We need a floor-standing six-axis robot arm with a two-finger gripper. It's for fabrication shops that do welding, gluing and machine tending. They run the machines themselves, two shifts a day, and pay for every repair, so their own fitters should be able to swap a dead motor on the shop floor without taking the arm apart. I expect to sell about 1,000 a year. It's a middle-priced machine: neither the cheapest on the market nor a showpiece.

It has to carry 10 kg at the tool flange, gripper included, with the load's centre 100 mm out from the flange. Reach to the wrist centre should be at least 1.35 m, in every direction round the foot with no dead sector. I want 100°/s from the three big axes and 250°/s from the wrist axes, and it should come back to a taught point within 0.2 mm. The gripper handles parts up to 4 kg, 20 to 120 mm across, and mustn't drop them when the power fails. The robots stand in tight gaps between machines: keep the foot within 600 x 850 mm, the shoulders within 650 mm across, and the whole thing under 400 kg. Weld spatter, chips and coolant mist will land on it, so nothing outside may burn through or snag. Halls run from 5 to 40 °C.

Some things are fixed. The tool flange is ISO 9409-1-50-4-M6, and the floor gets M16 anchors. The control cabinet already exists: six 230 V servo outputs, 24 V, and two heavy-duty size 16B connectors, one for power and one for signals. After a year switched off, the arm must still know where it stands, even if somebody has pushed it in the meantime.

## Design

**1. What each axis has to hold**

The worst case for each axis is its own link level, with 10 kg 200 mm beyond the wrist centre. I estimate 19 kg for the elbow housing with its motors and 21 kg for forearm and wrist.

- Forearm about the elbow: 10 × 9.81 × 1.025 = 101 N m for the load, plus about 113 N m of its own weight.
- Lower arm: (19 + 21 + 10) × 9.81 × 0.71 = 348 N m, about 430 with the arm itself.
- Wrist: 10 × 9.81 × 0.2 = 20 N m.

**2. The elbow's drive stays at the shoulder**

A drive on the elbow is the obvious layout. At some 35 kg it adds 35 × 9.81 × 0.71 = 244 N m to axis 2, which must then also react the forearm's 214 N m: about 890 N m in all. A crank, a rod and the elbow housing form a parallelogram of 710 by 175 mm instead, and take the forearm's moment straight to the stand. Axis 2 keeps its 430 N m and axis 3 needs 214, so one size of drive serves both.

The price is the rod's load with the elbow folded. Crank and arm then stand 17° apart, and the drive's 1,200 N m peak gives 1,200 / (0.175 × sin 17°) = 23.5 kN. The rod is S355 plate, 25.4 by 30 mm, set back 18 mm to clear the elbow's hub. It sees 31 MPa direct and 111 MPa bending, near 150 MPa once it bows.

**3. One repairable gear drive, used three times**

A cycloidal reducer is smaller and has less play, but a worn one is replaced whole. Three spur stages on standard bearings can be mended piece by piece. The ratio is 106/22 × 96/18 × 104/17 = 157.

- Torque: 5.1 N m × 157 × 0.92 = 737 N m, rated at 735.
- Speed: 3,000 rpm / 157 = 115°/s.
- Axis 1 carries no weight. At an estimated 115 kg m² it gains 6.4 rad/s² and reaches full speed in 0.3 s.

A long motor, say 200 mm, on each gearcase would make the shoulders about 870 mm wide. A flat one, 115 by 30 mm, keeps them at 586 mm over the cover bosses. Motor, pinion, brake and resolver form one unit that leaves through the lid after three screws and its plugs.

**4. A shoulder held on both sides**

The lower arm turns between two uprights. These are one casting used twice, the left turned half round. The right one drives the arm and the left one the crank. Each output shaft is forged in one with its wheel and runs in two 32920 taper roller bearings, back to back, with load centres 102 mm apart. The rod pulls 171 mm outside them, so the inner bearing takes 23.5 × 273 / 102 = 63 kN. A 120 mm ball bearing on a carrier supports the arm's left side and ties the uprights together.

On axis 1 a bolted crossed roller bearing takes the overturning moment. About 650 N m on a 187 mm roller circle is 2 × 650 / 0.187 = 7 kN, against 135 kN static.

**5. A full circle that still has a stop**

A fixed 24 mm pin and a 26 mm wide dog would leave some 14° dead. The pin tips ±18° in a slotted socket instead. The platform's dog pushes it over and is stopped just past either end of ±180°. The slot would let chips and coolant into the base, so the socket's bore ends in a closed pan, cast in the base. Two screws free the socket when the pan has to be emptied. Axes 2 and 3 end on polyurethane pads.

**6. Wrist motors at the elbow**

Three 400 W servomotors weigh about 6.8 kg. At the wrist they would add 55 N m to the forearm, more than half of what the payload does. They sit round the hollow shaft in the elbow housing. One turns the forearm; the other two drive concentric tubes to bevel gears in the fork.

- Axis 4: 64:1, 40 N m rated, 20 needed.
- Axis 5: 64:1, 30 N m rated. A 4 kg part in the gripper needs about 21.
- Axis 6: 57.6:1, 15 N m rated, enough for 10 kg held 150 mm off the axis.

The motors give about 75 N m at 64:1 and 67 at 57.6:1; the gears set these limits.

The forearm is a steel tube, 110 by 101.6 mm; the payload bends it about 0.02 mm at the wrist centre. Its bearings stand 386 mm apart in an aluminium housing. Warmed by 45 K, the housing outgrows the steel shaft by 0.2 mm. The rear bearing therefore locates the forearm, and the front one slides with 0.5 mm of room.

**7. A grip that needs no power**

A self-locking worm motor drives both fingers through 24:1 of spur gears. 7 × 24 × 0.9 = 151 N m, shared by two fingers 266 mm long, presses each tip with about 280 N. The tips swivel, so their pads lie square on the work. Spatter would burn rubber pads, so these are of brake lining. With a friction of about 0.35 on dry steel, where rubber has 0.5, they hold 2 × 280 × 0.35 = 196 N; a 4 kg part pulls 156 N in a brake stop.

**8. Wires inside, position on battery**

The harnesses rise through the 52 mm bore of the axis 1 shaft, enter the arm through the axis 2 shaft, and pass the elbow in a loop. Where axes 1 and 2 twist them they lie loose over 455 to 540 mm. The gripper's wires cross axis 5 in a flat coil and axis 6 by a slip ring. A board in the base reads six resolvers and counts turns. Its battery lasts 7.7 Ah / 0.4 mA = 19,000 h.

**How the pieces are made**

- Base, gearcases, lids, platform, carrier: sand-cast iron. At 1,000 a year patterns pay. The bearing seats are bored afterwards.
- Crank and buffer ring: ductile iron, for shock.
- Lower arm, elbow housing, covers: sand-cast A356, for low moving mass.
- Gears: 16MnCr5, hobbed, case-hardened, drive flanks ground. Output wheels: 42CrMo4 forgings with induction-hardened teeth.
- Plain shafts: 42CrMo4, turned and ground.
- Fork, tilt housing, gripper frame, fingers: milled aluminium. Flat covers: laser-cut.
- Bought: motors, brakes, resolvers, bevel gears, bearings, seals, connectors.

**Assembly**

1. Build the motor units, and press wheels and bearings on their shafts, at the bench.
2. Hang the axis 1 gearcase in the base. Mesh each drive's three shafts outside, lower them in together and close the lid.
3. Fit main bearing, stop pin and platform.
4. Mount the right upright, then the lower arm with crank, rod and carrier, then the left upright. Tighten the carrier last, once it has found its line.
5. Add elbow housing, forearm, wrist motors, wrist and gripper.
6. Lay the harnesses, fill with oil, close the covers and calibrate.

**Check against the brief**

- Payload 10 kg: met on static torque, axis by axis as above.
- Reach 1.35 m: met, 1,529 mm, with the elbow at the end of its range. No dead sector: met.
- Speed: met for any axis moving alone (115, 280 and 300°/s), and for the three wrist axes together at 250°/s. The axis 6 motor follows all three of them. Behind a 4:1 planetary head like that of axis 5 it would need 6,500 rpm, and 5,000 is its limit; its 3:1 head asks 250 / 6 × (57.6 + 48 + 12) = 4,900 rpm. Above 250°/s the controller must slow such moves. Missed in some combined moves of the big axes: the axis 3 motor follows the sum of axes 2 and 3. Would the buyer let axes 2 and 3 share 115°/s?
- Repeatability 0.2 mm: to be tested, approaching from one side. Cold gear play of 2.1 arc minutes is 0.9 mm at full reach if a point is approached from both sides. So the controller must end every move slowly from the same side, above all on axis 1, which carries no weight.
- Gripper 4 kg, 20 to 120 mm: met on dry steel, 196 N against 156; it spans about 8 to 147 mm and locks without power. It is slow, at 3.5°/s, so parts are best approached nearly closed. The pads' grip has to be tested, above all on wet parts. There it is missed by calculation: a brake stop asks for a friction of 156 / 560 = 0.28, and a lining wet with coolant has some 0.1 to 0.15. Jaws that hold such parts by their shape have to be worked out.
- Foot 600 x 850 mm: met, about 535 x 740. Shoulders 650 mm: met, 586.
- Mass 400 kg: met, 353 kg.
- Motor swap on the floor: met for axes 1 to 4. For axis 1 the brake is released and the stand turned until dog and uprights clear the motor. On axes 2 and 3 the oil is drained first. The brake leaves with the motor, so before its screws are loosened, two slings on the shop's crane or fork truck take the weight: 430 / 0.71 = 610 N at the elbow and 214 / 0.6 = 360 N at the front of the forearm tube. The slings come with the robot. Before a wrist motor is taken out, the tool must come off, or it swings down. Missed for axes 5 and 6: a 56 mm motor cannot pass the 47 mm between hollow shaft and wall, so it comes out backwards with the motor plate, after the wheels are pulled. A hatch in each side of the elbow housing, with room ahead for the pinion to clear the motor plate and the harnesses led out of that room, must let it out; size and stiffness have to be worked out. The gripper's motor: met; with finger tips and shell off, its glued pinion is warmed and drawn, and four screws free it.
- Nothing outside to burn or snag: missed at the elbow and at the foot of the lower arm. At the elbow the harness loop lies between the housing's cheeks, open to the rear, where spatter can reach its braid. The arm's foot is open to the rear for the crank, and the harness lies bare in it. The other wiring is inside, but the buffers of axes 2 and 3 also lie open. Sealing against mist: missed at both places too, as the cable openings have no seals, and at the gripper, whose fingers pass through an open slot; elsewhere to be tested. Harness sleeves, wide enough for the wires to twist in, and finger boots, both of aluminised aramid cloth, free of silicone for the sake of glued joints and clamped over the openings, and steel shields on the buffers must mend this. The cut of sleeves and boots has to be worked out, and so have shields that leave a buffer room to give by 8 mm and bulge; the cloth's life and tightness have to be tested.
- Position kept for a year: met with a new battery, 2.2 years by calculation. Nights and weekends off use it up too, so it has to be changed in time.
- Fixed interfaces: met, with the ISO flange, 18 mm holes for the M16 anchors and two size 16B sockets; missed at the cabinet. The gripper also needs a reversing, current-limited 24 V output, which the cabinet lacks, so a driver in the base must make one from its 24 V; its place, its wiring and the line that commands it have to be worked out.
- Halls from 5 to 40 °C: to be tested.
- Two shifts a day: not shown. The life of gears, bearings and twisted wires has to be calculated for a typical shift, then proved by an endurance run.
- Price: not costed. Castings, gears and bought parts must be priced before release.

Three limits remain with the controller. Axes 4, 5 and 6 have no end stops, so it must keep their ranges. With the gripper rolled, axis 5 stops at 95°, or the gripper's shell meets the fork. With the elbow folded and the arm far forward, the wrist can reach the base.

**Bare harnesses, two shut-in motors**

The model that follows has no hatches for the motors of axes 5 and 6, no harness sleeves, finger boots or buffer shields, no jaws for wet parts, and no driver for the gripper. All of these hold up its release.

design.py (build123d, millimetres) builds the pieces and their assembly, and ends with product, the parts list, where each made piece names the folder of its shop programs. Its other words: bodies: what moves as one, the first standing still; joins: how the copies of a body hold; joints: a tree, each at 0 in the pose drawn; stops: copies that meet at the end of a range; loops: pins that close a linkage; couples: gears, screws, belts and cables; followers: pushed along until they touch; order: each copy with the way it comes from, and how far; show: about six seconds of the product at work; stands: false if it is held, hung or bolted down; mounted: what a wall, door or bench holds; pushed: stays until it is moved on; yearly: how many are made in a year; spec: the ratings, loads, sizes and flows of such a product; drives: what moves each axis; tools: tool points with their payload; harnesses: wires and cables with their ends, holds and runs, cut to length; tolerances: datums, sizes and fits that matter, by piece. Part 1 of 5:

FILE: design.py
"""Six-axis industrial robot, 10 kg, with a parallel-rod elbow drive and a two-finger gripper."""

import math
from contextlib import contextmanager
from functools import cache

from build123d import *


def polar(radius, angle, centre=(0, 0)):
    return centre[0] + radius * math.cos(math.radians(angle)), centre[1] + radius * math.sin(math.radians(angle))


def bolt_circle(diameter, count, start=0, centre=(0, 0)):
    return [polar(diameter / 2, start + 360 * k / count, centre) for k in range(count)]


def corners(x, y, centre=(0, 0)):
    return [(centre[0] + i * x, centre[1] + j * y) for i, j in ((1, 1), (-1, 1), (-1, -1), (1, -1))]


def heading(a, b):
    return math.degrees(math.atan2(b[1] - a[1], b[0] - a[0]))


def meet(a, from_a, b, from_b):
    """The point at these distances from a and b, on the right of the line from a to b."""
    span = math.dist(a, b)
    return polar(from_a, heading(a, b) - math.degrees(math.acos((from_a**2 + span**2 - from_b**2) / (2 * from_a * span))), a)


def centres(stage):
    module, pinion, wheel = stage
    return module * (pinion + wheel) / 2


def set_centres(stage):
    """The centre distance at which a mesh has SET_PLAY."""
    return centres(stage) - (2 * BACKLASH * stage[0] - SET_PLAY) / (2 * math.tan(math.radians(20)))


def in_mesh(wheel_at, wheel_turn, pinion_at, stage):
    """How far a pinion stands turned, so that its teeth lie in the wheel's gaps."""
    _, pinion, wheel = stage
    line = heading(wheel_at, pinion_at)
    return line + 180 - 180 / pinion + (line - wheel_turn) * wheel / pinion


# ---- Axes and links
SHOULDER_Z = 595
ARM_LENGTH = 710
ARM_LEAN = 48  # the lower arm stands this far back from upright
FOREARM_OFFSET = 160
FOREARM_LENGTH = 825
FLANGE_REACH = 100
CRANK_RADIUS, CRANK_RISE = 175, 13
ARM_SWING, ELBOW_SWING = (-100, 110), (-60, 60)  # axis 2 from upright, axis 3 from square
OVERRUN = 0.5  # from the end of these ranges to the buffers
ORIGIN = (0, 0)

# ---- Fits and shop sizes
DRAFT = 1
EDGE = 0.5  # lead-in on turned edges
SEAT = 0.01  # a journal over its bearing's bore (k5)
CONE_SEAT = {"32920": 0.04, "32006": 0.02}  # the same, under a taper roller bearing's cone (n6)
SHRINK = 0.04  # a shaft over the hub that is warmed and pressed on it
HARD_SHRINK = 0.09  # the same, for wide or highly loaded seats
GRIP = 0.02  # a bore under its size, where it is pressed on a journal
SLIP = 0.05  # a pilot under its recess
WIDE_SLIP = 0.15  # the same, where the recess is milled or hardened
PIN_SLIP = 0.03  # a reamed hole or a slot over the dowel or bush that is pressed into its mate
DOWEL_TRAVEL = 0.5  # each way, in the slot that takes the second dowel of a gearcase's lid
DOWEL_POSITION = 0.02  # the zone of the dowel holes of finger and sector, from their bores
BOND = 0.03  # a ring under the bore in which retaining compound holds it
SHIM = 0.5  # picked at assembly for a taper roller bearing's preload or a bevel gear's mesh
# The drives' spur gears have their flanks ground after hardening, from the finished journals or bore, to ISO 1328 class 4: 0.016 of runout
BACKLASH = 0.02  # off each tooth, in modules
SET_PLAY, BEVEL_PLAY = 0.05, 0.01  # between the flanks: of the last two main stages, cold; of the lapped and shimmed bevel pairs
CLAMP_HOLE = (5, 15, 6)  # hole, counterbore and its depth for the screws that hold a casting on the mill
PITCH = {3: 0.5, 4: 0.7, 5: 0.8, 6: 1, 8: 1.25, 10: 1.5, 12: 1.5, 16: 1.5}
CLEAR = {3: 3.4, 4: 4.5, 5: 5.5, 6: 6.6, 8: 9, 10: 11}
COUNTERBORE = {3: 6.5, 4: 8, 5: 10, 6: 11, 8: 15, 10: 17}
CAP_HEAD = {3: (5.5, 2.5), 4: (7, 3), 5: (8.5, 4), 6: (10, 5), 8: (13, 6), 10: (16, 8)}  # head, key
BEARINGS = {"6002": (15, 32, 9), "6005": (25, 47, 12), "6202": (15, 35, 11), "6203": (17, 40, 12), "6205": (25, 52, 15), "6802": (15, 24, 5),
            "6804": (20, 32, 7), "61806": (30, 42, 7), "61808": (40, 52, 7), "61904": (20, 37, 9), "61912": (60, 85, 13), "61824": (120, 150, 16),
            "3002": (15, 32, 13), "3202": (15, 35, 15.9), "NNF5005": (25, 47, 30)}  # bore, outside, width
TAPER_BEARINGS = {"32920": (100, 140, 25), "32006": (30, 55, 17)}
SEALS = {"120": (120, 140, 7), "100": (100, 120, 8), "70": (70, 90, 10), "32": (32, 42, 4), "20": (20, 35, 7)}
CORD, CORD_ROOM = 2, (2.8, 1.5)  # O-rings, and the width and height of their grooves
CIRCLIP_25 = (23.9, 1.2, 2.3)  # DIN 471: groove, thickness, mean width
# The circlip DIN 471 100 x 3
EXTERNAL_CIRCLIP_T = 3  # ring thickness
EXTERNAL_CIRCLIP_LUG = 9.6  # height of the lugs, across the ring
EXTERNAL_CIRCLIP_B = 9  # ring's width opposite the gap
EXTERNAL_CIRCLIP_HOLE = 3.5  # plier holes
EXTERNAL_CIRCLIP_WIDE = 7.0  # width of a lug, along the ring
EXTERNAL_CIRCLIP_GROOVE = 96.5  # groove diameter
EXTERNAL_CIRCLIP_GAP = 9.8  # gap between the lugs, fitted

# ---- Main drive, the same for axes 1, 2 and 3; heights count from the back of the gearcase
STAGE_1, STAGE_2, STAGE_3 = (1.25, 22, 106), (1.5, 18, 96), (2.5, 17, 104)  # module, pinion, wheel: 157 to 1
MOTOR_AT = (88, -263)
FIRST_AT = meet(ORIGIN, 223, MOTOR_AT, centres(STAGE_1) + 0.1)  # this mesh has 0.12 of play, which allows for the motor's in its seat
SECOND_AT = meet(ORIGIN, set_centres(STAGE_3), FIRST_AT, set_centres(STAGE_2))
# The centres are bored to 0.015 and need no setting. Of the last mesh's play, runout takes 0.01 and gears 15 K warmer than the case 0.02.
# The joint has 2.1 arc minutes of play when cold and 1.4 when warm; its repeatability is that of ISO 9283, coming from one side.
WAVE = 1  # fitted height of the wave springs, each of which keeps its shaft's other bearing on its shoulder
WELL_AT, WELL_D = (118, -155), 60  # cored out of the upright's thickest wall
CASE_FLOOR, CASE_BOSS, CASE_JOINT = 10, 18, 77
LID_HUB, LID_TOP, LID_BOSS, BRAKE_FACE = 57, 87, 98, 94
FIRST_WHEEL, OUTPUT_WHEEL, SECOND_WHEEL = (21, 31), (38, 62), (63, 76)
FIRST_FOOT, SECOND_FOOT, SECOND_BOSS = 9, 5, 78  # floors of the bearing seats, and the boss round the second's
# Each motor is a unit with its pinion, brake and resolver: it comes out through the lid after three screws and its plugs.
MOTOR_D, MOTOR_FLANGE, MOTOR_EAR, MOTOR_ROOM, MOTOR_RECESS = 121, 130, 14, 127, 154
MOTOR_SEAT, MOTOR_TOP, MOTOR_SCREWS = 91, 97, bolt_circle(138, 3, -3)
STATOR_D, STATOR_BORE, ROTOR_BORE, STACK, END_WINDING = 115, 87, 72, (47, 77), 6.5
ROTOR_FRONT, ROTOR_REAR = 43, 83  # where its bearings stand
LEAD_WAY, LEAD_R, LEAD_SLOT = 75, 51, (9, 6)
SHIELD_D, SHIELD, SHIELD_PULLER = 116, (33, 39), bolt_circle(64, 2)
# What passes the motor's seal runs off through a port in the shield and a hole in the gearcase, and shows outside.
WEEP_PORT, WEEP_D, WEEP_FACE, WEEP_OUT = polar(53, -98), 4, SHIELD[0] - 0.3, 26
WEEP_AT = MOTOR_AT[0] + WEEP_PORT[0], MOTOR_AT[1] + WEEP_PORT[1]
OUTPUT_D, OUTPUT_BORE, OUTPUT_ENDS, OUTPUT_SHOULDERS = 100, 52, (-38, 105), (16, 62)
OUTPUT_WEB = [[(hub, face), (hub + 12, face + sunk), (212, face + sunk), (232, face)] for hub, face, sunk in zip((122, 114), OUTPUT_WHEEL, (4, -8))]
OUTPUT_BOLTS, OUTPUT_BOLT_SEAT = bolt_circle(76, 8, 22.5), 84
OUTPUT_DOWELS, OUTPUT_DOWEL_DEPTH = bolt_circle(76, 2), 16
# On axes 2 and 3 the taper roller bearings stand back to back, with their load centres 102 apart. The rod pulls 171 outside them:
# its 23.5 kN put 63 kN on the inner one and 39 kN on the lid, whose screws hold 50 kN by friction, besides its dowels.
CUP_BACKS, CUP_SHOULDER, SEAL_RING = (9, 63), 128, 8
OUTPUT_CLIPS = CUP_BACKS[0] - 25 - SEAL_RING, CUP_BACKS[1] + 25 + SEAL_RING + SHIM
BRAKE_D, BRAKE_LENGTH, BRAKE_BORE = 94, 18, 14
BRAKE_SCREWS = bolt_circle(83, 3, 90)
RESOLVER_FACE, RESOLVER_LENGTH, RESOLVER_BORE, RESOLVER_FLAT = BRAKE_FACE + BRAKE_LENGTH, 18, 10, 4
RESOLVER_SCREWS, WASHER = bolt_circle(44, 2, 45), (12, 4.3, 1)
BRAKE_SOCKET, RESOLVER_SOCKET = Rot(0, 0, 105) * Pos(BRAKE_D / 2, 0, 12), Rot(0, 0, 115) * Pos(18.5, 0, 4.4)
KEY_SIZE, KEY_LENGTH, KEY_AT = 5, 12, 103  # DIN 6885 A
PLUG_PLACES, PLUG_SINK = [(0, 112), polar(58, -112, FIRST_AT)], 12.5  # oil filler with its breather, and drain
AXIS_1_FILLER = polar(55, 200, SECOND_AT)

# ---- Base
BASE_R, BASE_WALL_TOP, BASE_TOP, BASE_WALL, BASE_RIM = 267, 130, 148, 10, 115
TAIL_AT = (-352, 0)
BASE_PLAN = [(0, 0, BASE_R), (-135, 207, 60), (*TAIL_AT, 120), (-135, -207, 60)]
DOME_R, DOME_TOP_R, DOME_TOP, DECK_JOINT, DECK_RIM, DECK_TOP = 166, 127, 217, 160, 166, 181
DECK_PLAN = [(0, 0, DOME_R + 1), (-133, 72, 97), (*TAIL_AT, 114), (-133, -72, 97)]
SUMP_Z, SUMP_FILLET = 80, 9  # underside of the axis 1 gearcase
SUMP = [(ORIGIN, 294), (SECOND_AT, 176), (FIRST_AT, 164), (MOTOR_AT, 148), ((107, -194), 50)]  # place in the gearcase, diameter
DECK_NOTCHES = {(x, side * y): side * way for side in (1, -1) for (x, y), way in
                [*((polar(159, a), a) for a in (18, 50, 82)), ((-62, 157), 90), ((-200, 145), 104), ((-290, 123), 104)]}  # place and outward way
DECK_SCREWS, DECK_SCREW_SEAT = [*DECK_NOTCHES, (-172, -55), (-365, 0)], 169
DECK_DOWELS = [polar(157, 34), (-380, -30)]
BASE_CLAMPS, DECK_CLAMPS = DECK_SCREWS[:-2:2], [polar(108, 45), polar(108, -45), (-410, 42), (-410, -42)]
SUMP_CLAMPS = {way: [polar(158, 66 + way * 6), polar(158, way * 6 - 34), (way * 20 - 130, -140), (-440, way * 25)] for way in (1, -1)}
ANCHORS = [(227, 69), (227, -69), (-140, 236), (-140, -236)]  # for M16 floor bolts from above
ANCHOR_HOLE, ANCHOR_HEAD, ANCHOR_SEAT, GUIDE_SLEEVE = 18, 27, 114, (22, 12)  # the rear pair stand on guide sleeves
DRAIN_AT, DRAIN_Z, DRAIN_PIPE, DRAIN_BOSS = (-30, BASE_R), 103, (22, 114), 150  # axis 1 oil drain, piped to the left wall
BASE_SADDLES = {(-228, -45): 40, (-205, 22): -5, (-300, -35): 35}  # place and heading
BASE_EARTHS = {"supply": (-80, -105), "stand": (-72, -78), "lower arm": (-88, -62), "elbow": (-100, -44)}  # where each earth wire starts
LUG, LOCK_WASHER = 0.8, (8, 4.3, 0.5)  # under each earth screw
RISER_AT = (-332, -76)  # cable way up into the hood
RING_BORE, RING_D, RING_Z, RING_TOP = 115, 240, 193, 221  # crossed roller bearing
RING_INNER_BOLTS, RING_OUTER_BOLTS = bolt_circle(139, 12), bolt_circle(217, 12)
# The platform's dog tips the stop pin over until it meets the end of its slot: axis 1 is stopped 2 degrees past either end of its range.
PIN_AT, PIN_PIVOT, PIN_LEAN, PIN_D = (205, 0), 125, 18, 24
PIN_LENGTH = 116
PIN_SOCKET_D, PIN_SOCKET, PIN_SCREWS, PIN_EAR = 58, (110, 165), [(0, 38), (0, -38)], 8
PIN_PAN = (94, 102)  # the floor that closes the socket's bore: it keeps what falls through the slot out of the base
DOG = [(-70, 55), (-188, 13), (-213, 13)]  # half its plan
DOG_FOOT = 224
HOOD_PLAN, HOOD_TOP, HOOD_WALL = [(-277, 0, 94), (*TAIL_AT, 112)], 236, 4
HOOD_APEX, HOOD_SLOPE = 370, 20.5  # its back is a cone about axis 1, over which the rod passes with the arm right back
HOOD_NOSE, HOOD_NOSE_SLOPE = -241, 35  # its front falls away under the platform's dog
HOOD_SCREWS, HOOD_SCREW_SEAT = {(-258, 82): 76, (-454, 0): 180, (-258, -82): -76}, 193  # place and outward way
BOARD_AT, BOARD_SIZE, BOARD_STAND = (-392, 0), (92, 112, 1.6), 4
BOARD_HOLES, BOARD_ROUND = corners(41, 51), 3
BATTERY_ENDS, BATTERY_D, BATTERY_HEIGHT, BATTERY_SCREW = ((-394, 78), (-341, 78)), 27, 52, (-319, 78)  # three C cells in a row
BOARD_PLUGS, BATTERY_PLUG = {k: (26, 52 - 13 * k) for k in range(1, 8)}, (-18, 24)
SOCKET_ALONG, SOCKET_Z, SOCKET_SIZE = 105, 97, (93, 43, 32)
SOCKET_SCREWS, SOCKET_CUTOUT = corners(51.5, 16), (82, 35)  # heavy-duty housing, size 16B
SHEET, THIN_SHEET, HEAVY_PLATE = 3.04, 1.9, 25.4
PLATE_SIZE, PLATE_THICK, PLATE_SCREWS = (146, 58), 4.76, corners(65, 21)

# ---- Stand
STAND_HALF = 146  # from the middle to each upright
UPRIGHT_PLAN = [(0, 0, 165), (-72, -231, 122), (72, -231, 122)]
SEAM, RIM_TOP = 47, 64
LID_PLAN = [(0, 0, 155), (*SECOND_AT, 96), (*FIRST_AT, 90), (*MOTOR_AT, 76)]
LID_SCREWS = ([polar(146, a) for a in range(-22, 203, 28)] + [polar(87, 195, SECOND_AT), polar(81, 215, FIRST_AT),
              polar(81, 270, FIRST_AT), polar(86, 52, MOTOR_AT)])
LID_RIM_SCREWS = [polar(70, a, MOTOR_AT) for a in (-35, -90)]
LID_DOWELS = [polar(81, 240, FIRST_AT), polar(146, 76)]
LID_SADDLES = {(-72, -215): 90, (45, -165): 0, (-80, -100): 90}
CABLE_POCKET = [(-141, -165, 15), (-128, -250, 34), (-75, -297, 28)]
COLLAR_D, COLLAR_FACE, NECK_D, NECK_FACE = 208, -6, 156, -26
CARRIER_SCREWS, KEEPER_SCREWS = (bolt_circle(190, 6, 30 - turn) for turn in (0, ARM_LEAN))
# Axis 2: a lug on the arm's right side meets two pads on a solid block. Peak torque and weight press a pad with 15 kN;
# a run-on at full speed (127 J) squeezes it by 8, with 45 kN, of which the ring's screws hold 17 and its three dowels the rest.
LUG_WAY, LUG_ANGLE, LUG_R = 60, 30, 131
BUFFER_R, BUFFER, BUFFER_FACE = 108, (44, 28, 20), -64
BUFFER_ENDS = {side: LUG_WAY + end + side * (OVERRUN + LUG_ANGLE / 2) for side, end in zip((-1, 1), ARM_SWING)}
BUFFER_DOWELS = [polar(92, a) for a in (187, 240, 293)]
HOIST_Z = 33  # an M10 thread on top of each upright takes a swivel hoist ring, and is plugged in use
FOOT_ROW = -331
FOOT_BOLTS = [(x, FOOT_ROW) for x in (-96, -42, -14, 14, 42, 96)]
FOOT_DOWELS, FOOT_CABLE_WAY = [(0, FOOT_ROW), (69, FOOT_ROW)], (-69, FOOT_ROW)
COVER_TOP, COVER_ROUND, COVER_WALL = 122, 55, 4
COVER_LIP, COVER_PLAY = 5, 0.3  # the cover's lip and the upright's rim are both milled
FACET_FROM, FACET_WAY, FACET_SLOPE = 124, 220, 11
BOSS_D, BOSS_TOP = 65, 147
COVER_SCREWS, COVER_SCREW_Z = [(0, 165, 90), (-45, -353, -90), (45, -353, -90)], 56  # place and outward way
PLATFORM_TOP, PLATFORM_FLOOR, PLATFORM_WALL = 281, 243, 22
PLATFORM_SECTION = [(80, 228), (118, 255), (117.5, PLATFORM_TOP)]
PLATFORM_ROOM = [(86, PLATFORM_FLOOR), (108, 259), (108, PLATFORM_TOP + 5)]
PLATFORM_SCREWS = corners(109, 135) + [(28, 135), (-28, -135)]
PLATFORM_EARTH = (20, -95)
PLATFORM_SADDLES = {polar(62, a): a for a in (225, 45)}

# ---- Lower arm, crank and rod: x toward the front, y along the arm, z toward the right
ARM_HALF, ARM_WALL, ARM_ROOT_R, ARM_GAP = 78, 10, 108, 58
ARM_SIDE = [(108, 0), (112, 535), (20, 535), (-62, 338), (-66, 0)]
NECK_HALF, HUB_R, HUB_GAP = 52, 46, 22
NECK_SIDE = [(88, 655), polar(HUB_R, 32, (0, ARM_LENGTH)), polar(HUB_R, 212, (0, ARM_LENGTH)), (14, 620), (-32, 497), (-32, 400), (88, 400)]
ARM_ROOM = [(97, 0), (101, 525), (28, 525), (-20, 410), (-20, 230), (-40, 230), (-40, 0)]
NECK_ROOM = [(78, 400), (78, 650), (22, 650), (22, 612), (-20, 500), (-20, 400)]
ARM_WEB = -30  # the back lies this deep between the side flanges
ARM_MOUNTS = [(34, 217), (-34, 217), (0, 365)]  # M8 in the left side, for the user's equipment; plugged
ARM_BOSS = STAND_HALF + OUTPUT_ENDS[0]
ARM_CLAMPS, NECK_CLAMP = bolt_circle(76, 4, 45), (0, ARM_LENGTH + 36)  # for the M6 screws that hold it on the mill
ARM_BRIDGES = [(x, y, half - ARM_WALL) for x, y, half in ((64, 125, ARM_HALF), (36, 275, ARM_HALF), (36, 400, ARM_HALF), (48, 575, NECK_HALF))]
BRIDGE_HEIGHT, BRIDGE_BAR = 32, 8
HATCHES, HATCH_SIZE, HATCH_SCREWS = [(285, -18), (372, -18)], (78, 76), corners(32, 31)
ARM_EARTH = Plane(origin=(97, *HATCHES[1]), x_dir=(0, 1, 0), z_dir=(-1, 0, 0))  # on a boss behind the upper hatch
SUPPORT_Y, KEEPER_D, CARRIER_GROOVE, CARRIER_NOSE = 62, 204, 117.6, 11  # inner face of the support bearing, and what keeps its rings
CRANK_FACE, CRANK_BACK, CRANK_HUB_R, CRANK_EYE_R = 2, -40, 52, 31
CRANK_PAD = (50, 40, 20)  # axis 3 buffers: peak torque presses the rear one with 8.6 MPa
CRANK_FLANKS = {-1: (-math.degrees(math.acos((CRANK_HUB_R - CRANK_EYE_R) / CRANK_RADIUS)), CRANK_HUB_R, 145),
                1: (90, CRANK_EYE_R, 70)}  # front and rear: outward way, distance from the axis, how far along its buffer lies
ROD_Y, ROD_WIDTH, ROD_DEPTH, ROD_EYE_R, ROD_SET_BACK, ROD_PIN_D = 42, HEAVY_PLATE, 30, 31, 18, 34
CRANK_PIN_FIT = 0.05  # the overhung pin over its bore in the crank
ROD_LAND, ROD_RECESS, ROD_GROOVE, SNAP_RING = 21.5, 53, 45.2, 1.5  # each eye lies between the two snap rings of its bearing
ROD_BEARING = [ROD_Y + (ROD_LAND - ROD_WIDTH + way * BEARINGS["NNF5005"][2]) / 2 for way in (-1, 1)]
ROD_LUG = (7, 24)
ROD_SHIM = 1  # picked to back the bearing's inner ring against that lug, which lies on the anvil as the pin is pressed in

# ---- Elbow housing: the origin lies on the forearm's axis, over the elbow
ELBOW_HALF, ELBOW_WALL, CHEEK_GAP, CHEEK_R = 76, 7, 57, 62
ELBOW_REAR, ELBOW_TOP, ELBOW_CROWN, ELBOW_FLOOR = -198, 105, 128, -100
ELBOW_CROWN_ROWS = [(0, 0), (4, 0.4), (12, 0.77), (25, 1)]  # how far in, at what share of the height
ELBOW_AT = (0, -FOREARM_OFFSET)
ROD_PIN_AT = polar(CRANK_RADIUS, 180 - CRANK_RISE, ELBOW_AT)
NOSE_LOW, NOSE_HIGH = (218, 0, 48), (198, 0, 44)
DRUM_D, DRUM_FRONT, DRUM_BORE, REAR_CAP_DEPTH = 190, -78, 168, 21
REAR_CAP_SCREWS = bolt_circle(179, 6)
REAR_CAP_BLANKS, BLANK_SIZE = [(-52, 18), (-20, 36), (20, 36), (52, 18)], 26  # sunk fields for the user's sockets
TOP_SCREWS = [(-95, 63), (-95, -63), (100, 63), (100, -63), (228, 0)]
ELBOW_MOUNTS = [(73, -64), (-73, -64), (-73, -130)]  # M8 in the left side, as on the lower arm
ELBOW_CAP_D, ELBOW_CAP_HEIGHT, ELBOW_CAP_SCREWS = 100, 11, bolt_circle(78, 4, 45)
PIVOT_SEATS, PIVOT_FIT, PIVOT_COLLAR, SEALING_RING = {-1: 36, 1: 40}, 0.06, 56, 0.3  # in the left and the right lug
ELBOW_CABLE_WAY, ELBOW_SADDLE, ELBOW_BRIDGE = (70, 40, 15, (-20, 0)), (30, 0), (116, 40)
ELBOW_LOOP = [(70, -20), (10, -29), (-27, -12), (-33, 30), (-12, 67)]  # the harnesses pass behind the pivot, in a bend that never reverses
ELBOW_EARTH = (208, 0, 64)  # on a lug over the snout, under the cover
TUBE_D, SNOUT_END = 110, 272

# ---- Wrist drives
WRIST_STAGE, WRIST_PAIR, BEVEL_STAGE, MITRE_STAGE = (1, 22, 88), (1, 35, 35), (1.25, 15, 60), (2, 15, 18)
WRIST_WAYS = {4: 90, 5: -45, 6: -135}
WRIST_MOTORS = {axis: polar(centres(WRIST_STAGE), way) for axis, way in WRIST_WAYS.items()}
SERVO_FLOAT = 0.3  # round each motor's pilot: the motor is set to 0.04 of play on a foil, and its screws are drawn through holes in the wheels
SERVO_D, SERVO_LENGTH, SERVO_PILOT, SERVO_SHAFT, SERVO_SHAFT_LENGTH = 56, 200, 32, 12, 30
SERVO_KEY, SERVO_KEYWAY = 4, 7.8  # width, and the keyway's floor from the axis: DIN 6885
SERVO_CIRCLE, SERVO_PAD, SERVO_SOCKETS = 44, 26, (7, 188)
SERVO_SCREWS = {axis: bolt_circle(SERVO_CIRCLE, 4, way) for axis, way in WRIST_WAYS.items()}
KEY_HOLES, KEY_HOLE_D = [polar(centres(WRIST_STAGE) - SERVO_CIRCLE / 2, way) for way in WRIST_WAYS.values()], 8
MOTOR_PLATE, MOTOR_PLATE_SCREWS, MOTOR_PLATE_WAY = (-142, -128), corners(76.5, 14), (-58, 38)
WRIST_GEARS = {4: (-156, -144), 5: (-170, -160), 6: (-188, -178)}
HOLLOW_D, HOLLOW_BORE, HOLLOW_ENDS = 40, 28.45, (-157, 300)
HOLLOW_TAIL, HOLLOW_GROOVE = 2, 38.5  # for the snap ring behind the axis 4 wheel, which keeps the forearm in
HOLLOW_GRIP, TILT_GRIP = 0.05, 0.03  # bores under size, of the gears shrunk on hollow shaft and tilt tube: bearings pass over their seats
TUBE_BORE, TUBE_SEAT, TUBE_SEAT_LENGTH = 101.6, 103, 26
NOSE_BEARING, TUBE_JOURNAL, HUB_SEAT_LENGTH = 245, 24, 80
REAR_BEARING, PLATE_GROOVE = -138, 53.5  # locates the forearm, between a shoulder and a snap ring for bores 52 x 1.5 in the motor plate
NOSE_FLOAT = 0.5  # behind the nose bearing, which slides in its seat as the aluminium housing grows against the steel shaft
TUBE_SPACER = 24  # keeps the tilt tube's rear bearing clear of the axis 4 wheel's shrink fit
TUBE_PINS = (330, 630)  # two cross pins at each; drilled and reamed in line with hub and tube end
GUIDE_RINGS = (-175, 260)
TILT_TUBE, ROLL_TUBE, GUIDE_TUBE = (20, 16.637), (15, 11.875), (9.525, 7.525)  # outside, bore

# ---- Wrist: the origin is the wrist centre
FORK_HALF, FORK_COVER, FORK_GAP, FORK_R = 62, 4.76, 23, 41
FORK_SIDE = FORK_HALF - FORK_COVER
FORK_REAR, FORK_ROOT, FORK_TAPER, FORK_THROAT = -182, -140, -90, -52
FORK_SCREWS, FORK_DOWELS = corners(7.5, 39), corners(26, 33)[::2]
FORK_COVER_SCREWS = [(x, way * z) for x, z in ((-166, 38), (-38, 32)) for way in (1, -1)]
PINION_Y, SPUR_FLOOR, PINION_NOSE, PINION_BACK = centres(WRIST_PAIR), -148, -53.5, -40
PINIONS, SPUR_POCKET, PINION_HOLE, BEVEL_ROOM = [(PINION_Y, 0), (-PINION_Y, 0)], 38, 21.5, 77
PINION_SPACER = (SPUR_FLOOR + BEARINGS["6202"][2] + SHIM, PINION_NOSE - BEARINGS["3002"][2])
PAIR_GEARS = {5: (-181, -171), 6: (-163, -153)}
GUIDE_ENDS = (WRIST_GEARS[6][0] - 4, FOREARM_LENGTH + SPUR_FLOOR + 14)
RETAINER_SCREWS = corners(16, 13)
WIRE_WAY = (-122, 34)  # where the gripper's wires come out under the left cover
WIRE_CHANNEL, WIRE_CLIPS = ((-25, 14), 18, 6), (22, 80)  # end, width, depth; a plug pair lies between the clips
WIRE_DRUM, WIRE_GROOVE, WIRE_BEND, WIRE_EXIT = (34, 7.5), 4, 9, 135  # on the tilt wheel: the wires coil round it like a clock spring
SLIP_RING, SLIP_RING_SHANK, SLIP_RING_SCREW = (12.5, 16), 5, (2, 1.5)  # carries them over axis 6
GROMMET, CLIP_HEIGHT = (9, 2.8, 6), 2.6  # outside, bore, length
PRONG_FLOOR, BEVEL_BACK = 33, 49
TILT_HALF, TILT_R, HEAD_D, HEAD = 22.5, 25.5, 80, (68, 86)
TRUNNION_D, TRUNNION_FOOT = 30, 19.5  # its foot stands clear of the mitre gear
TRUNNION_SCREWS, TRUNNION_DOWELS = ([polar(10.5, a) for a in angles] for angles in ((23, 115, 245, 337), (69, 291)))
SLEEVE_D, SLEEVE_FOOT, SLEEVE_WINDOW, SLEEVE_SCREW = 40, 3, (8, 19.6), 9.5  # the roll trunnion
HEAD_SCREWS = corners(28, 16)
MITRE_FACE, MITRE_FRONT, MITRE_HUB, MITRE_BORE = 8, 11.2, 24, 15
MITRE_KEY, MITRE_KEYWAY = (4, 10), (5, 9.3)  # DIN 6885 A; the keyways' floors from the axis
MITRE_KEY_AT, CROSS_KEY_AT = 18, 43
CROSS_BEARING = (21, 21 + BEARINGS["3202"][2])
FLANGE_D, FLANGE_RECESS, FLANGE_SCREWS, FLANGE_DOWEL = 63, 31.5, bolt_circle(50, 4), polar(25, 45)  # ISO 9409-1-50-4-M6
FLANGE_RECESS_DEPTH, FLANGE_COLLAR = 6, 40  # as that standard asks, and the collar that backs it

# ---- Gripper: the origin is the middle of the tool flange
HAND_REAR, HAND_FRONT, HAND_HALF, HAND_HIGH, HAND_BULGE, HAND_WALL = -34, 79, 92, 62, 8, 4
ADAPTER, ADAPTER_SCREWS, ADAPTER_DOWELS = 8, corners(34, 46.5), [(36, 0), (-36, 0)]
FRAME_BACK, FRAME_HIGH, FRAME_DECK, FRAME_FRONT = 18, 53.7, 17, 69
HAND_ROOM, HAND_LAND = (HAND_HALF - 6, HAND_HIGH - 6), 116  # as cast, 2 clear of the frame, which lies between two milled lands
FRAME_WINDOW = (ORIGIN, (0, 27), 13)  # passes the motor's lead with its plug
HAND_SCREWS = [(13, 45), (13, -45)]
FINGER_STAGE, GRIP_STAGE = (1, 15, 108), (1, 15, 50)
FINGER_PINION = (46, FINGER_STAGE[0] * FINGER_STAGE[1] / 2)
FINGER_PIVOT = (FINGER_PINION[0], FINGER_PINION[1] + centres(FINGER_STAGE))
FINGER_THICK, FINGER_LENGTH, FINGER_HUB_R, SECTOR_THICK = 22, 282, 15, 10
SECTOR_TURN = 90 / FINGER_STAGE[2]  # a quarter tooth off its screws: turned over, the same sector serves the other finger
SECTOR_SCREWS, SECTOR_DOWELS = [(0, -16), (0, -29)], [(-10, -29), (10, -29)]
GRIP_PINION, GRIP_GEARS, GRIP_HEXAGON = (FINGER_PINION[0], -FINGER_PINION[1]), (-27, -18), 10
WORM_AT, WORM_SHAFT, WORM_FLAT = polar(centres(GRIP_STAGE), 90, GRIP_PINION), 8, 3  # the shaft passes through a slot in the sector
IDLER_TURN = in_mesh(FINGER_PIVOT, SECTOR_TURN - 90, FINGER_PINION, FINGER_STAGE)
GRIP_TURN = 180 / FINGER_STAGE[1] - IDLER_TURN
SECTOR_SLOT = FINGER_PIVOT[1] - WORM_AT[1]
FINGER_SWING, FINGER_STOP_R = (-5, 10), 16.5  # a pin through a slot in the grip wheel ends the swing
FINGER_STOP = polar(FINGER_STOP_R, -90, GRIP_PINION)
TIP_LENGTH, TIP_HEIGHT, TIP_FACE = 32, 30, -29
TIP_PIVOT = (FINGER_LENGTH - TIP_LENGTH / 2, TIP_FACE + 9)
TIP_BACK, TIP_JAW, TIP_VEE, TIP_PAD, TIP_SWING = -12.5, -20, 16, 2, 11.5  # from the tip's pivot
TIP_SPRING, TIP_SPRING_SEAT, TIP_PLAY = (12.5, 6.2, 0.7), (12.7, 0.4), 0.4  # a disc spring, pressed from 1 to 0.8
WORM_SCREWS, WORM_SCREW_SEAT = corners(24, 15, (-11, 0)), 29.5
PAINT = "#d6d6d6 paint"

# ---- Frames: each gearcase with z out through its lid, each link as drawn
AXIS_1 = Plane(Pos(0, 0, DECK_JOINT - CASE_JOINT) * Rot(0, 0, 180 - heading(ORIGIN, MOTOR_AT)))
RIGHT = Plane.XZ.location  # z toward the right side
LEFT = Rot(0, 0, 180) * RIGHT
AHEAD = Plane.YZ.location  # z toward the front
OVER = Rot(180, 0, 0)
SHOULDER = Pos(0, 0, SHOULDER_Z)
GEARCASES = {1: AXIS_1.location, 2: SHOULDER * RIGHT * Pos(0, 0, STAND_HALF), 3: SHOULDER * LEFT * Pos(0, 0, STAND_HALF)}
ARM = SHOULDER * RIGHT * Rot(0, 0, ARM_LEAN)
CRANK = SHOULDER * RIGHT * Rot(0, 0, 180 - CRANK_RISE)
ROD = Pos((CRANK * Pos(CRANK_RADIUS, 0, ROD_Y)).position) * RIGHT * Rot(0, 0, ARM_LEAN)
ELBOW = Pos((ARM * Pos(0, ARM_LENGTH)).position)
HOUSING = ELBOW * Pos(0, 0, FOREARM_OFFSET)
WRIST = HOUSING * Pos(FOREARM_LENGTH, 0, 0)
HAND = WRIST * Pos(FLANGE_REACH, 0, 0)
PIN = Pos(*PIN_AT, PIN_PIVOT) * Rot(-PIN_LEAN, 0, 0)
CHANNEL = WRIST * RIGHT * Pos(*WIRE_WAY, WIRE_CHANNEL[2] - FORK_SIDE) * Rot(0, 0, heading(WIRE_WAY, WIRE_CHANNEL[0])) * OVER
SECTOR_HOLES = Plane(Rot(0, 0, 90 - SECTOR_TURN))
WIRE_HOLE = Plane(origin=(WIRE_WAY[0], 0, 2.5), z_dir=(0, FORK_SIDE - 6, WIRE_WAY[1] - 1))


def seat_d(code):
    """The bore into which a bearing's outer ring is pressed."""
    outside = (BEARINGS | TAPER_BEARINGS)[code][1]
    return outside - SEAT * (3 if code in TAPER_BEARINGS else 2 if outside > 60 else 1)


def slip_d(code):
    """The bore in which a bearing's outer ring slides."""
    return BEARINGS[code][1] + SEAT


def across(z):
    """Two planes on the z axis at this height, which face +y and -y."""
    return [Plane(Pos(0, 0, z) * Rot(turn, 0, 0)) for turn in (-90, 90)]


def wall_plane(at, z, way, lean=DRAFT):
    """A plane on an upright wall that faces that way and leans back by its draft."""
    return Plane(Pos(*at, z) * Rot(0, 0, way + 90) * Rot(90 - lean, 0, 0))


def flank(side):
    """Where a connector plate lies on the base's left (1) or right (-1) rear flank."""
    corner, tail = BASE_PLAN[1:3]
    way = heading(corner, tail) - math.degrees(math.acos((corner[2] - tail[2]) / math.dist(corner[:2], tail[:2])))
    x, y = polar(SOCKET_ALONG, way + 90, polar(corner[2] - SOCKET_Z * math.tan(math.radians(DRAFT)), way, corner))
    return wall_plane((x, side * y), SOCKET_Z, side * way)


def crank_flank(side):
    """Where a buffer lies on the crank's front (-1) or rear (1) flank."""
    (way, distance, along), middle = CRANK_FLANKS[side], (CRANK_FACE + CRANK_BACK) / 2
    foot = polar(distance - (CRANK_FACE - middle) * math.tan(math.radians(DRAFT)), way)
    return wall_plane(polar(along, way - side * 90, foot), middle, way, -DRAFT)


def buffer_seat(side, z=BUFFER_FACE + BUFFER[1] / 2):
    """Where a buffer lies on the stop block, for the arm's front (-1) or rear (1) end."""
    back = BUFFER[2] - (STAND_HALF + z - ARM_HALF) * math.tan(math.radians(DRAFT))
    return wall_plane(polar(back, BUFFER_ENDS[side] + side * 90, polar(BUFFER_R, BUFFER_ENDS[side])), z, BUFFER_ENDS[side] - side * 90, -DRAFT)


DRAIN = wall_plane(polar(-DRAIN_Z * math.tan(math.radians(DRAFT)), 90, DRAIN_AT), DRAIN_Z, 90)
HOIST = wall_plane((0, UPRIGHT_PLAN[0][2] + 1 - (SEAM - HOIST_Z) * math.tan(math.radians(DRAFT))), HOIST_Z, 90, -DRAFT)


# ======== Outlines and features

def belt(circles, grow=0):
    """The outline of a belt round circles (x, y, radius), which are listed anticlockwise."""
    circles = [(x, y, r + grow) for x, y, r in circles]
    pairs = list(zip(circles, circles[1:] + circles[:1]))
    ways = [heading(a, b) - math.degrees(math.acos((a[2] - b[2]) / math.dist(a[:2], b[:2]))) for a, b in pairs]
    edges = []
    for k, (a, b) in enumerate(pairs):
        wrap = (ways[k] - ways[k - 1]) % 360
        if a[2]:
            edges.append(Edge.make_three_point_arc(*(polar(a[2], ways[k - 1] + wrap * f, a) for f in (0, 0.5, 1))))
        edges.append(Edge.make_line(polar(a[2], ways[k], a), polar(b[2], ways[k], b)))
    return Face(Wire(edges))


def disc(diameter, at=ORIGIN):
    return Face(Wire.make_circle(diameter / 2, Plane(origin=(*at, 0))))


def outline(points):
    return Face(Wire.make_polygon(points))


def oblong(length, width, radius=0, at=ORIGIN):
    return belt([(x, y, radius) for x, y in corners(length / 2 - radius, width / 2 - radius, at)])


def slot(a, b, width):
    return belt([(*a, width / 2), (*b, width / 2)])


def arc_slot(radius, start, end, width, centre=ORIGIN):
    middle, way = (start + end) / 2, math.copysign(90, end - start)
    outer, inner = ([polar(radius + side * width / 2, a, centre) for a in (start, middle, end)] for side in (1, -1))
    ends = [(outer[k], polar(width / 2, a + turn, polar(radius, a, centre)), inner[k]) for k, a, turn in ((0, start, -way), (2, end, way))]
    return Face(Wire([Edge.make_three_point_arc(*points) for points in (outer, ends[1], inner[::-1], ends[0][::-1])]))


def hexagon(across_flats):
    return outline([polar(across_flats / math.sqrt(3), a) for a in range(0, 360, 60)])


def both_sides(points):
    return outline(points + [(-x, y) for x, y in reversed(points)])


def pad(face, start, end, draft=0, on=Plane.XY, mode=Mode.ADD):
    """Extrudes an outline from one height to another; with draft it narrows on its way."""
    solid = Solid.extrude(face.moved(Pos(0, 0, start)), (0, 0, end - start))
    if draft:
        walls = [f for f in solid.faces() if abs(f.normal_at().Z) < 0.5]
        solid = solid.draft(walls, Plane(origin=(0, 0, start), z_dir=(0, 0, end - start)), draft)
    add(solid.moved(on.location), mode=mode)


def pocket(face, start, end, on=Plane.XY):
    pad(face, start, end, on=on, mode=Mode.SUBTRACT)


def holes(places, diameter, start, end, on=Plane.XY, mode=Mode.SUBTRACT):
    with Locations(*[on.location * Pos(*at, (start + end) / 2) for at in places]):
        Cylinder(diameter / 2, abs(end - start), mode=mode)


def countersinks(places, diameter, face, way=-1, on=Plane.XY):
    """90 degree cones, this wide at the face."""
    with Locations(*[on.location * Pos(*at, face) * Rot(90 - 90 * way, 0, 0) for at in places]):
        depth = min(0.3 * diameter, 3.5)
        Cone(diameter / 2, diameter / 2 - depth, depth, align=(Align.CENTER, Align.CENTER, Align.MIN), mode=Mode.SUBTRACT)


def clamp_sinks(places, face, way):
    """Sunk with a 118 degree drill."""
    head, floor = CLAMP_HOLE[1], face + way * CLAMP_HOLE[2]
    holes(places, head, face, floor)
    with Locations(*[Pos(*at, floor) * Rot(90 - 90 * way, 0, 0) for at in places]):
        Cone(head / 2, 1, 0.6 * (head / 2 - 1), align=(Align.CENTER, Align.CENTER, Align.MIN), mode=Mode.SUBTRACT)


def tapped(places, size, face, end, on=Plane.XY):
    """Blind threads, drilled two and a half pitches further."""
    holes(places, size, face, end, on)
    holes(places, round(size - PITCH[size], 1), end, end + math.copysign(2.5 * PITCH[size], end - face), on)


def seat(at, diameter, face, floor, on=Plane.XY, relief=0):
    """A bored seat with a lead-in; the relief under it clears a bearing's inner ring."""
    way = math.copysign(1, floor - face)
    holes([at], diameter, face, floor, on)
    with Locations(on.location * Pos(*at, face) * Rot(90 - 90 * way, 0, 0)):
        Cone(diameter / 2 + EDGE, diameter / 2, EDGE, align=(Align.CENTER, Align.CENTER, Align.MIN), mode=Mode.SUBTRACT)
    if relief:
        holes([at], diameter - 5, floor, floor + way * relief, on)


def dowel_seats(hole, other, diameter, start, end):
    """A reamed hole for one dowel, and for the other a slot that points at it."""
    holes([hole], diameter, start, end)
    pocket(slot(*dowel_slot(hole, other), diameter + PIN_SLIP), start, end)


def dowel_slot(hole, other):
    return [polar(way * DOWEL_TRAVEL, heading(hole, other), other) for way in (-1, 1)]


def revolved(points, edge=EDGE, mode=Mode.ADD):
    """Revolves a section of (diameter, z), listed anticlockwise, and chamfers its square outside corners."""
    points, section = [Vector(d / 2, 0, z) for d, z in points], []
    for before, at, after in zip(points[-1:] + points, points, points[1:] + points[:1]):
        a, b = before - at, after - at
        size = min(edge, 0.4 * a.length, 0.4 * b.length)
        square = size and at.X and abs(a.dot(b)) < 1e-9 and a.cross(b).Y > 0
        section += [at + a.normalized() * size, at + b.normalized() * size] if square else [at]
    revolve(outline(section), Axis.Z, mode=mode)


def stepped(start, outside, inside=0, edge=EDGE):
    """A turned body from z = start: each (diameter, z) runs up to that z. inside: a plain bore, or such steps."""
    def line(steps):
        return [point for (d, z), low in zip(steps, [start] + [z for _, z in steps]) for point in ((d, low), (d, z))]
    revolved(line(outside) + line(inside if isinstance(inside, list) else [(inside, outside[-1][1])])[::-1], edge)


def key_seat(width, length, at, floor):
    """A shaft's keyway toward +x, DIN 6885."""
    pocket(slot((0, at - (length - width) / 2), (0, at + (length - width) / 2), width), floor, floor + width, Plane.YZ)


def keyway(width, floor, start, end):
    """A hub's keyway toward +x, DIN 6885."""
    pocket(oblong(floor, width, 0, (floor / 2, 0)), start, end)


def half_tooth(module, teeth, radius, thinner=BACKLASH):
    """Half the angle, in radians, that a 20 degree involute tooth takes at this radius."""
    involute = lambda a: math.tan(a) - a
    base = module * teeth / 2 * math.cos(math.radians(20))
    return (math.pi / 2 - thinner) / teeth + involute(math.radians(20)) - involute(math.acos(min(base / radius, 1)))


def tip_d(module, teeth):
    return module * (teeth + 2)


def cut_teeth(module, teeth, start, end):
    """Cuts spur teeth into a blank; one tooth stands on +x."""
    pitch_r = module * teeth / 2
    root, tip = pitch_r - 1.25 * module, pitch_r + 1.05 * module
    foot = max(root, pitch_r * math.cos(math.radians(20)))
    edges = []
    for k in range(teeth):
        at = lambda r, side, n=k: polar(r, 360 * n / teeth + side * math.degrees(half_tooth(module, teeth, r)))
        for side in (-1, 1):
            if foot > root:
                edges += [Edge.make_line(at(root, side), at(foot, side)), Edge.make_spline([Vector(at(foot + (tip - foot) * n / 6, side)) for n in range(7)])]
            else:
                edges.append(Edge.make_three_point_arc(at(foot, side), at(pitch_r, side), at(tip, side)))
        edges += [Edge.make_line(at(tip, -1), at(tip, 1)), Edge.make_line(at(root, 1), at(root, -1, k + 1))]
    pocket(Face(Wire.make_circle(tip + module), [Wire(edges)]), start, end)

def bevel_gear(module, teeth, mate, face, hub):
    """A straight bevel gear with its apex at the origin and a tooth on +x. hub: the section's (diameter, z) from heel to toe."""
    cone = math.atan2(teeth, mate)
    length, virtual = module * math.hypot(teeth, mate) / 2, teeth / math.cos(cone)
    toe, root, tip = 1 - face / length, -1.1 * module, 0.8 * module
    foot = max(0.9 * root, module * virtual / 2 * (math.cos(math.radians(20)) - 1))
    at = lambda h, f=1: (2 * f * (length * math.sin(cone) + h * math.cos(cone)), f * (length * math.cos(cone) - h * math.sin(cone)))

    def on_flank(side, h, f):
        half = math.pi / teeth - half_tooth(module, virtual, module * virtual / 2 + h, BEVEL_PLAY / 2 / module) / math.cos(cone)
        point = Vector(*polar(at(h)[0] / 2, side * math.degrees(half)), at(h)[1])
        return point * (f * length / point.dot(Vector(math.sin(cone), 0, math.cos(cone))))

    def gap(f):
        edges = [Edge.make_line(on_flank(-1, root, f), on_flank(1, root, f))]
        for side in (1, -1):
            flank = [on_flank(side, foot + (1.1 * tip - foot) * n / 6, f) for n in range(7)]
            edges += [Edge.make_line(on_flank(side, root, f), flank[0]), Edge.make_spline(flank), Edge.make_line(flank[-1], on_flank(0, 1.5 * tip, f))]
        return Wire(edges)

    revolved([at(1.2 * root, toe), at(tip, toe), at(tip), at(1.5 * root), *hub], 0)
    with PolarLocations(0, teeth, 180 / teeth):
        add(Solid.make_loft([gap(toe - 0.06), gap(1.06)], ruled=True), mode=Mode.SUBTRACT)


def edges_at(builder, z):
    return [e for e in builder.edges() if abs(e.bounding_box().min.Z - z) < 0.01 and e.bounding_box().size.Z < 0.01]


# ======== The outer bodies

def pin_flange(grow=0):
    round_ = (0, 0, PIN_SOCKET_D / 2 + 5)
    return belt([circle for at in PIN_SCREWS for circle in (round_, (*at, PIN_EAR))], grow)


@cache
def base_body():
    with BuildPart() as body:
        pad(belt(BASE_PLAN), 0, BASE_WALL_TOP, DRAFT)
        revolved([(0, BASE_WALL_TOP), (2 * BASE_R - 8, BASE_WALL_TOP), (2 * DOME_R + 8, BASE_TOP - 2), (0, BASE_TOP - 2)], 0)
        pad(belt(DECK_PLAN, 1), BASE_WALL_TOP, BASE_TOP, DRAFT)
        pad(pin_flange(9).moved(Pos(*PIN_AT)), BASE_WALL_TOP, BASE_TOP, 20)
    return body.part


@cache
def upper_housing_body():
    with BuildPart() as body:
        pad(belt(DECK_PLAN), DECK_JOINT, DECK_RIM, 3)
        pad(belt([(0, 0, DOME_R - 13), *DECK_PLAN[1:]], -0.5), DECK_RIM, DECK_TOP, 3)
        revolved([(0, DECK_RIM), (2 * DOME_R, DECK_RIM), (2 * DOME_TOP_R, DOME_TOP), (0, DOME_TOP)], 0)
        for at, way in DECK_NOTCHES.items():
            pad(slot(at, polar(30, way, at), 22), DOME_TOP, DECK_SCREW_SEAT + 1, 2, mode=Mode.SUBTRACT)
    return body.part


@cache
def platform_body():
    with BuildPart() as body:
        pad(both_sides(PLATFORM_SECTION), -STAND_HALF, STAND_HALF, on=Plane.XZ)
        pad(disc(158), PLATFORM_SECTION[0][1], RING_TOP, 3)
        pad(outline(DOG + [(x, -y) for x, y in reversed(DOG)]), PLATFORM_SECTION[1][1], DOG_FOOT, DRAFT)
    return body.part


@cache
def upright_body():
    with BuildPart() as body:
        pad(belt(UPRIGHT_PLAN), SEAM, 0, DRAFT)
        fillet(edges_at(body, 0), SEAM - 2)
        pad(belt(UPRIGHT_PLAN, -COVER_LIP - COVER_PLAY), SEAM, RIM_TOP)
        pad(belt(LID_PLAN, 0.5), RIM_TOP, CASE_JOINT, DRAFT)
        pad(oblong(216, 30, 12, (0, FOOT_ROW + 1)), 36, 0, DRAFT)  # foot
        pad(oblong(28, 24, 4, (0, UPRIGHT_PLAN[0][2] - 11)), SEAM, 2 * HOIST_Z - SEAM, DRAFT)  # seat for a hoist ring
        pad(disc(COLLAR_D), 0, COLLAR_FACE, 3)
        pad(disc(NECK_D), COLLAR_FACE, NECK_FACE, 1.5)
    return body.part


@cache
def cover_body(inset=0):
    """The cover's outside, or with an inset the room in it."""
    facet = Plane(Rot(0, 0, FACET_WAY) * Pos(FACET_FROM, 0, COVER_TOP - inset) * Rot(0, FACET_SLOPE, 0))
    with BuildPart() as body:
        pad(belt(UPRIGHT_PLAN, -inset), SEAM, COVER_TOP - inset, DRAFT)
        fillet(edges_at(body, COVER_TOP - inset), COVER_ROUND - inset)
        split(bisect_by=facet, keep=Keep.BOTTOM)
        pad(disc(BOSS_D - 2 * inset, MOTOR_AT), COVER_TOP - 20, BOSS_TOP - inset, DRAFT)
    return body.part


@cache
def lower_arm_body():
    with BuildSketch() as side:
        add(outline(ARM_SIDE))
        Circle(ARM_ROOT_R)
    with BuildSketch() as neck:
        add([outline(NECK_SIDE), disc(2 * HUB_R, (0, ARM_LENGTH))])
    with BuildPart() as body:
        for way in (1, -1):
            pad(side.face(), 0, way * ARM_HALF, DRAFT)
            pad(neck.face(), 0, way * NECK_HALF, DRAFT)
            pad(oblong(30, 44, 4, (96, 548)), 0, way * 42, DRAFT)  # step on the neck
        pad(disc(124), ARM_HALF, ARM_BOSS + 4, 8)
        pad(outline([ORIGIN, *(polar(LUG_R, LUG_WAY + way * LUG_ANGLE / 2) for way in (-1, 1))]), ARM_HALF, ARM_BOSS + 2, DRAFT)
    return body.part


def elbow_plan(nose, grow=0):
    side, r = ELBOW_HALF - 60, 10 - grow
    return belt([nose, (120, side, 60), (ELBOW_REAR + r, ELBOW_HALF - r, r), (ELBOW_REAR + r, r - ELBOW_HALF, r), (120, -side, 60)], grow)


@cache
def elbow_body():
    cheek = belt([(-CHEEK_R - 10, 2, 0), (*ELBOW_AT, CHEEK_R), (159, 2, 0)])
    tail = belt([(ELBOW_REAR, 2, 0), (*ROD_PIN_AT, ROD_PIN_AT[0] - ELBOW_REAR), (0, -148, 0), (0, 2, 0)])
    with BuildPart() as body:
        loft([elbow_plan(NOSE_LOW), elbow_plan(NOSE_HIGH).moved(Pos(0, 0, ELBOW_TOP))], ruled=True)
        for way in (1, -1):
            pad(cheek, 0, way * ELBOW_HALF, DRAFT, Plane.XZ)
            pad(tail, 0, way * ELBOW_HALF, DRAFT, Plane.XZ)
        pad(disc(DRUM_D), ELBOW_REAR, DRUM_FRONT, on=Plane.YZ)
        with Locations(AHEAD * Pos(0, 0, DRUM_FRONT + 2)):
            Cone(DRUM_D / 2, DRUM_D / 2 - 30, 4)
        pad(disc(TUBE_D), 60, SNOUT_END, on=Plane.YZ)
    return body.part


@cache
def elbow_cover_body(inset=0):
    with BuildPart() as body:
        loft([elbow_plan(NOSE_HIGH, -inset - by).moved(Pos(0, 0, ELBOW_TOP + up * (ELBOW_CROWN - ELBOW_TOP - inset))) for by, up in ELBOW_CROWN_ROWS])
    return body.part


def fork_side():
    high = TUBE_D / 2
    return belt([(0, 0, FORK_R), (FORK_TAPER, high, 0), (FORK_REAR, high, 0), (FORK_REAR, -high, 0), (FORK_TAPER, -high, 0)])


def hand_section(half, high):
    """Flat above and below, with bulging sides."""
    a, b, c, d = corners(half - HAND_BULGE * (high / HAND_HIGH) ** 2, high)
    return Face(Wire([Edge.make_line(a, b), Edge.make_three_point_arc(b, (-half, 0), c), Edge.make_line(c, d), Edge.make_three_point_arc(d, (half, 0), a)]))


def hand_nose(front):
    radius = HAND_HIGH**2 / (2 * HAND_BULGE)
    pad(disc(2 * radius).moved(Pos(front - radius, 0) * Rot(0, 0, 180)), -100, 100, on=Plane.XZ, mode=Mode.INTERSECT)


@cache
def gripper_body():
    with BuildPart() as body:
        pad(hand_section(HAND_HALF, HAND_HIGH), HAND_REAR, HAND_FRONT + 1, DRAFT, Plane.YZ)
        hand_nose(HAND_FRONT)
        fillet([e for e in body.edges() if e.bounding_box().min.X > 0 and abs(e.center().Y) > 50], 11)
    return body.part


# ======== Main drive

@cache
def gear_room(hub_d, hub_top):
    """The oil room of a gearcase, as cast."""
    with BuildPart() as room:
        for at, stage in ((ORIGIN, STAGE_3), (SECOND_AT, STAGE_2), (FIRST_AT, STAGE_1)):
            pad(disc(tip_d(stage[0], stage[2]) + 9, at), CASE_FLOOR, CASE_JOINT + 5)
        pad(disc(MOTOR_ROOM, MOTOR_AT), CASE_BOSS - 2, CASE_JOINT + 5)
        holes([ORIGIN], hub_d, CASE_FLOOR, hub_top)
        holes([FIRST_AT], 66, CASE_FLOOR, CASE_BOSS)
        holes([SECOND_AT], SECOND_BOSS, CASE_FLOOR, CASE_BOSS)
        pocket(slot(WEEP_AT, polar(20, heading(MOTOR_AT, WEEP_AT), WEEP_AT), 22), CASE_FLOOR, WEEP_FACE - 2)
        holes([WEEP_AT], 17, CASE_FLOOR, WEEP_FACE)
    return room.part


def gearcase_seats(on, weep_end):
    seat(FIRST_AT, slip_d("6002"), CASE_BOSS, FIRST_FOOT, on, relief=1)
    seat(SECOND_AT, slip_d("6205"), CASE_BOSS, SECOND_FOOT, on, relief=1)
    holes([WEEP_AT], WEEP_D + 5, SHIELD[0] - CORD_ROOM[1], WEEP_FACE, on)
    holes([WEEP_AT], WEEP_D, weep_end, WEEP_FACE, on)


def lid_seats(on):
    for at, code in ((FIRST_AT, "6002"), (SECOND_AT, "6205")):
        seat(at, slip_d(code), CASE_JOINT, CASE_JOINT + BEARINGS[code][2] + WAVE, on)
    holes([MOTOR_AT], MOTOR_RECESS, MOTOR_SEAT, LID_BOSS, on)
    holes([MOTOR_AT], MOTOR_D + 2 * CORD_ROOM[0], MOTOR_SEAT - CORD_ROOM[1], MOTOR_SEAT, on)
    seat(MOTOR_AT, MOTOR_D + WIDE_SLIP, MOTOR_SEAT - CORD_ROOM[1], CASE_JOINT, on)
    tapped(MOTOR_SCREWS, 5, MOTOR_SEAT, MOTOR_SEAT - 9.5, Plane(on.location * Pos(*MOTOR_AT)))


def make_output_wheel():
    """Forged in one with its hollow shaft; eight bolts pass along the shaft's wall into the link, and two dowels key it."""
    module, _, teeth = STAGE_3
    (low, high), (start, end), (inner, outer) = OUTPUT_WHEEL, OUTPUT_ENDS, OUTPUT_SHOULDERS
    tip, journal, (clip, far_clip) = tip_d(module, teeth), OUTPUT_D + CONE_SEAT["32920"], OUTPUT_CLIPS
    groove, width = EXTERNAL_CIRCLIP_GROOVE, EXTERNAL_CIRCLIP_T + 0.15
    with BuildPart() as wheel:
        revolved([(OUTPUT_BORE, start), (OUTPUT_D - SLIP, start), (OUTPUT_D - SLIP, clip - 1), (journal, clip - 1), (journal, inner),
                  (112, inner), (112, low), *OUTPUT_WEB[0], (tip, low), (tip, high), *OUTPUT_WEB[1][::-1], (journal, outer), (journal, end), (OUTPUT_BORE, end)], 1)
        ring_groove(groove, clip - width, clip)
        ring_groove(groove, far_clip - 0.15, far_clip - 0.15 + width)
        cut_teeth(module, teeth, low, high)
        holes(OUTPUT_BOLTS, CLEAR[10], start, end)
        holes(OUTPUT_BOLTS, COUNTERBORE[10], OUTPUT_BOLT_SEAT, end)
        holes(OUTPUT_DOWELS, 12, start, start + OUTPUT_DOWEL_DEPTH)
    return wheel.part


def make_seal_ring():
    """Pressed on in sealant behind a taper roller bearing's cone until the pair has its preload; a shim then fills the gap to the circlip."""
    with BuildPart() as ring:
        stepped(0, [(SEALS["120"][0], SEAL_RING)], OUTPUT_D)
    return ring.part


def spur_gear(module, teeth, span, bore, below=(), above=()):
    """A gear with hubs: below lists (diameter, start) and above (diameter, end), in rising order."""
    starts = [z for _, z in below] + [span[0]]
    with BuildPart() as gear:
        stepped(starts[0], [*zip([d for d, _ in below], starts[1:]), (tip_d(module, teeth), span[1]), *above], bore)
        cut_teeth(module, teeth, *span)
    return gear.part


def make_second_shaft():
    low, high = SECOND_WHEEL
    bore, _, width = BEARINGS["6205"]
    return spur_gear(*STAGE_3[:2], (OUTPUT_WHEEL[0] - 2, low), 0, [(bore + SEAT, SECOND_FOOT), (31, SECOND_FOOT + width)],
                     [(32 + HARD_SHRINK, high), (31, CASE_JOINT), (bore + SEAT, CASE_JOINT + width)])


def make_second_wheel():
    return spur_gear(STAGE_2[0], STAGE_2[2], SECOND_WHEEL, 32)


def make_first_shaft():
    low, high = SECOND_WHEEL
    return spur_gear(*STAGE_2[:2], (low - 1, high), 0, [(15 + SEAT, FIRST_FOOT), (20 + SHRINK, CASE_BOSS), (23, FIRST_WHEEL[1])],
                     [(19, CASE_JOINT), (15 + SEAT, CASE_JOINT + 9)])


def make_first_wheel():
    return spur_gear(STAGE_1[0], STAGE_1[2], FIRST_WHEEL, 20)


def make_motor_pinion():
    return spur_gear(*STAGE_1[:2], (FIRST_WHEEL[0] - 1, FIRST_WHEEL[1] + 1), 16)


def rotor_blank():
    front = ROTOR_FRONT + BEARINGS["61904"][2]
    with BuildPart() as shaft:
        stepped(FIRST_WHEEL[0] - 1, [(16 + SHRINK, FIRST_WHEEL[1] + 1), (20 + SEAT, front), (25, front + 2), (ROTOR_BORE - 0.03, STACK[1]),
                                     (ROTOR_BORE + 3, STACK[1] + 2), (19, ROTOR_REAR), (15 + SEAT, BRAKE_FACE), (BRAKE_BORE - 0.02, RESOLVER_FACE),
                                     (RESOLVER_BORE - 0.02, RESOLVER_FACE + RESOLVER_LENGTH - 0.5)])
    return shaft.part
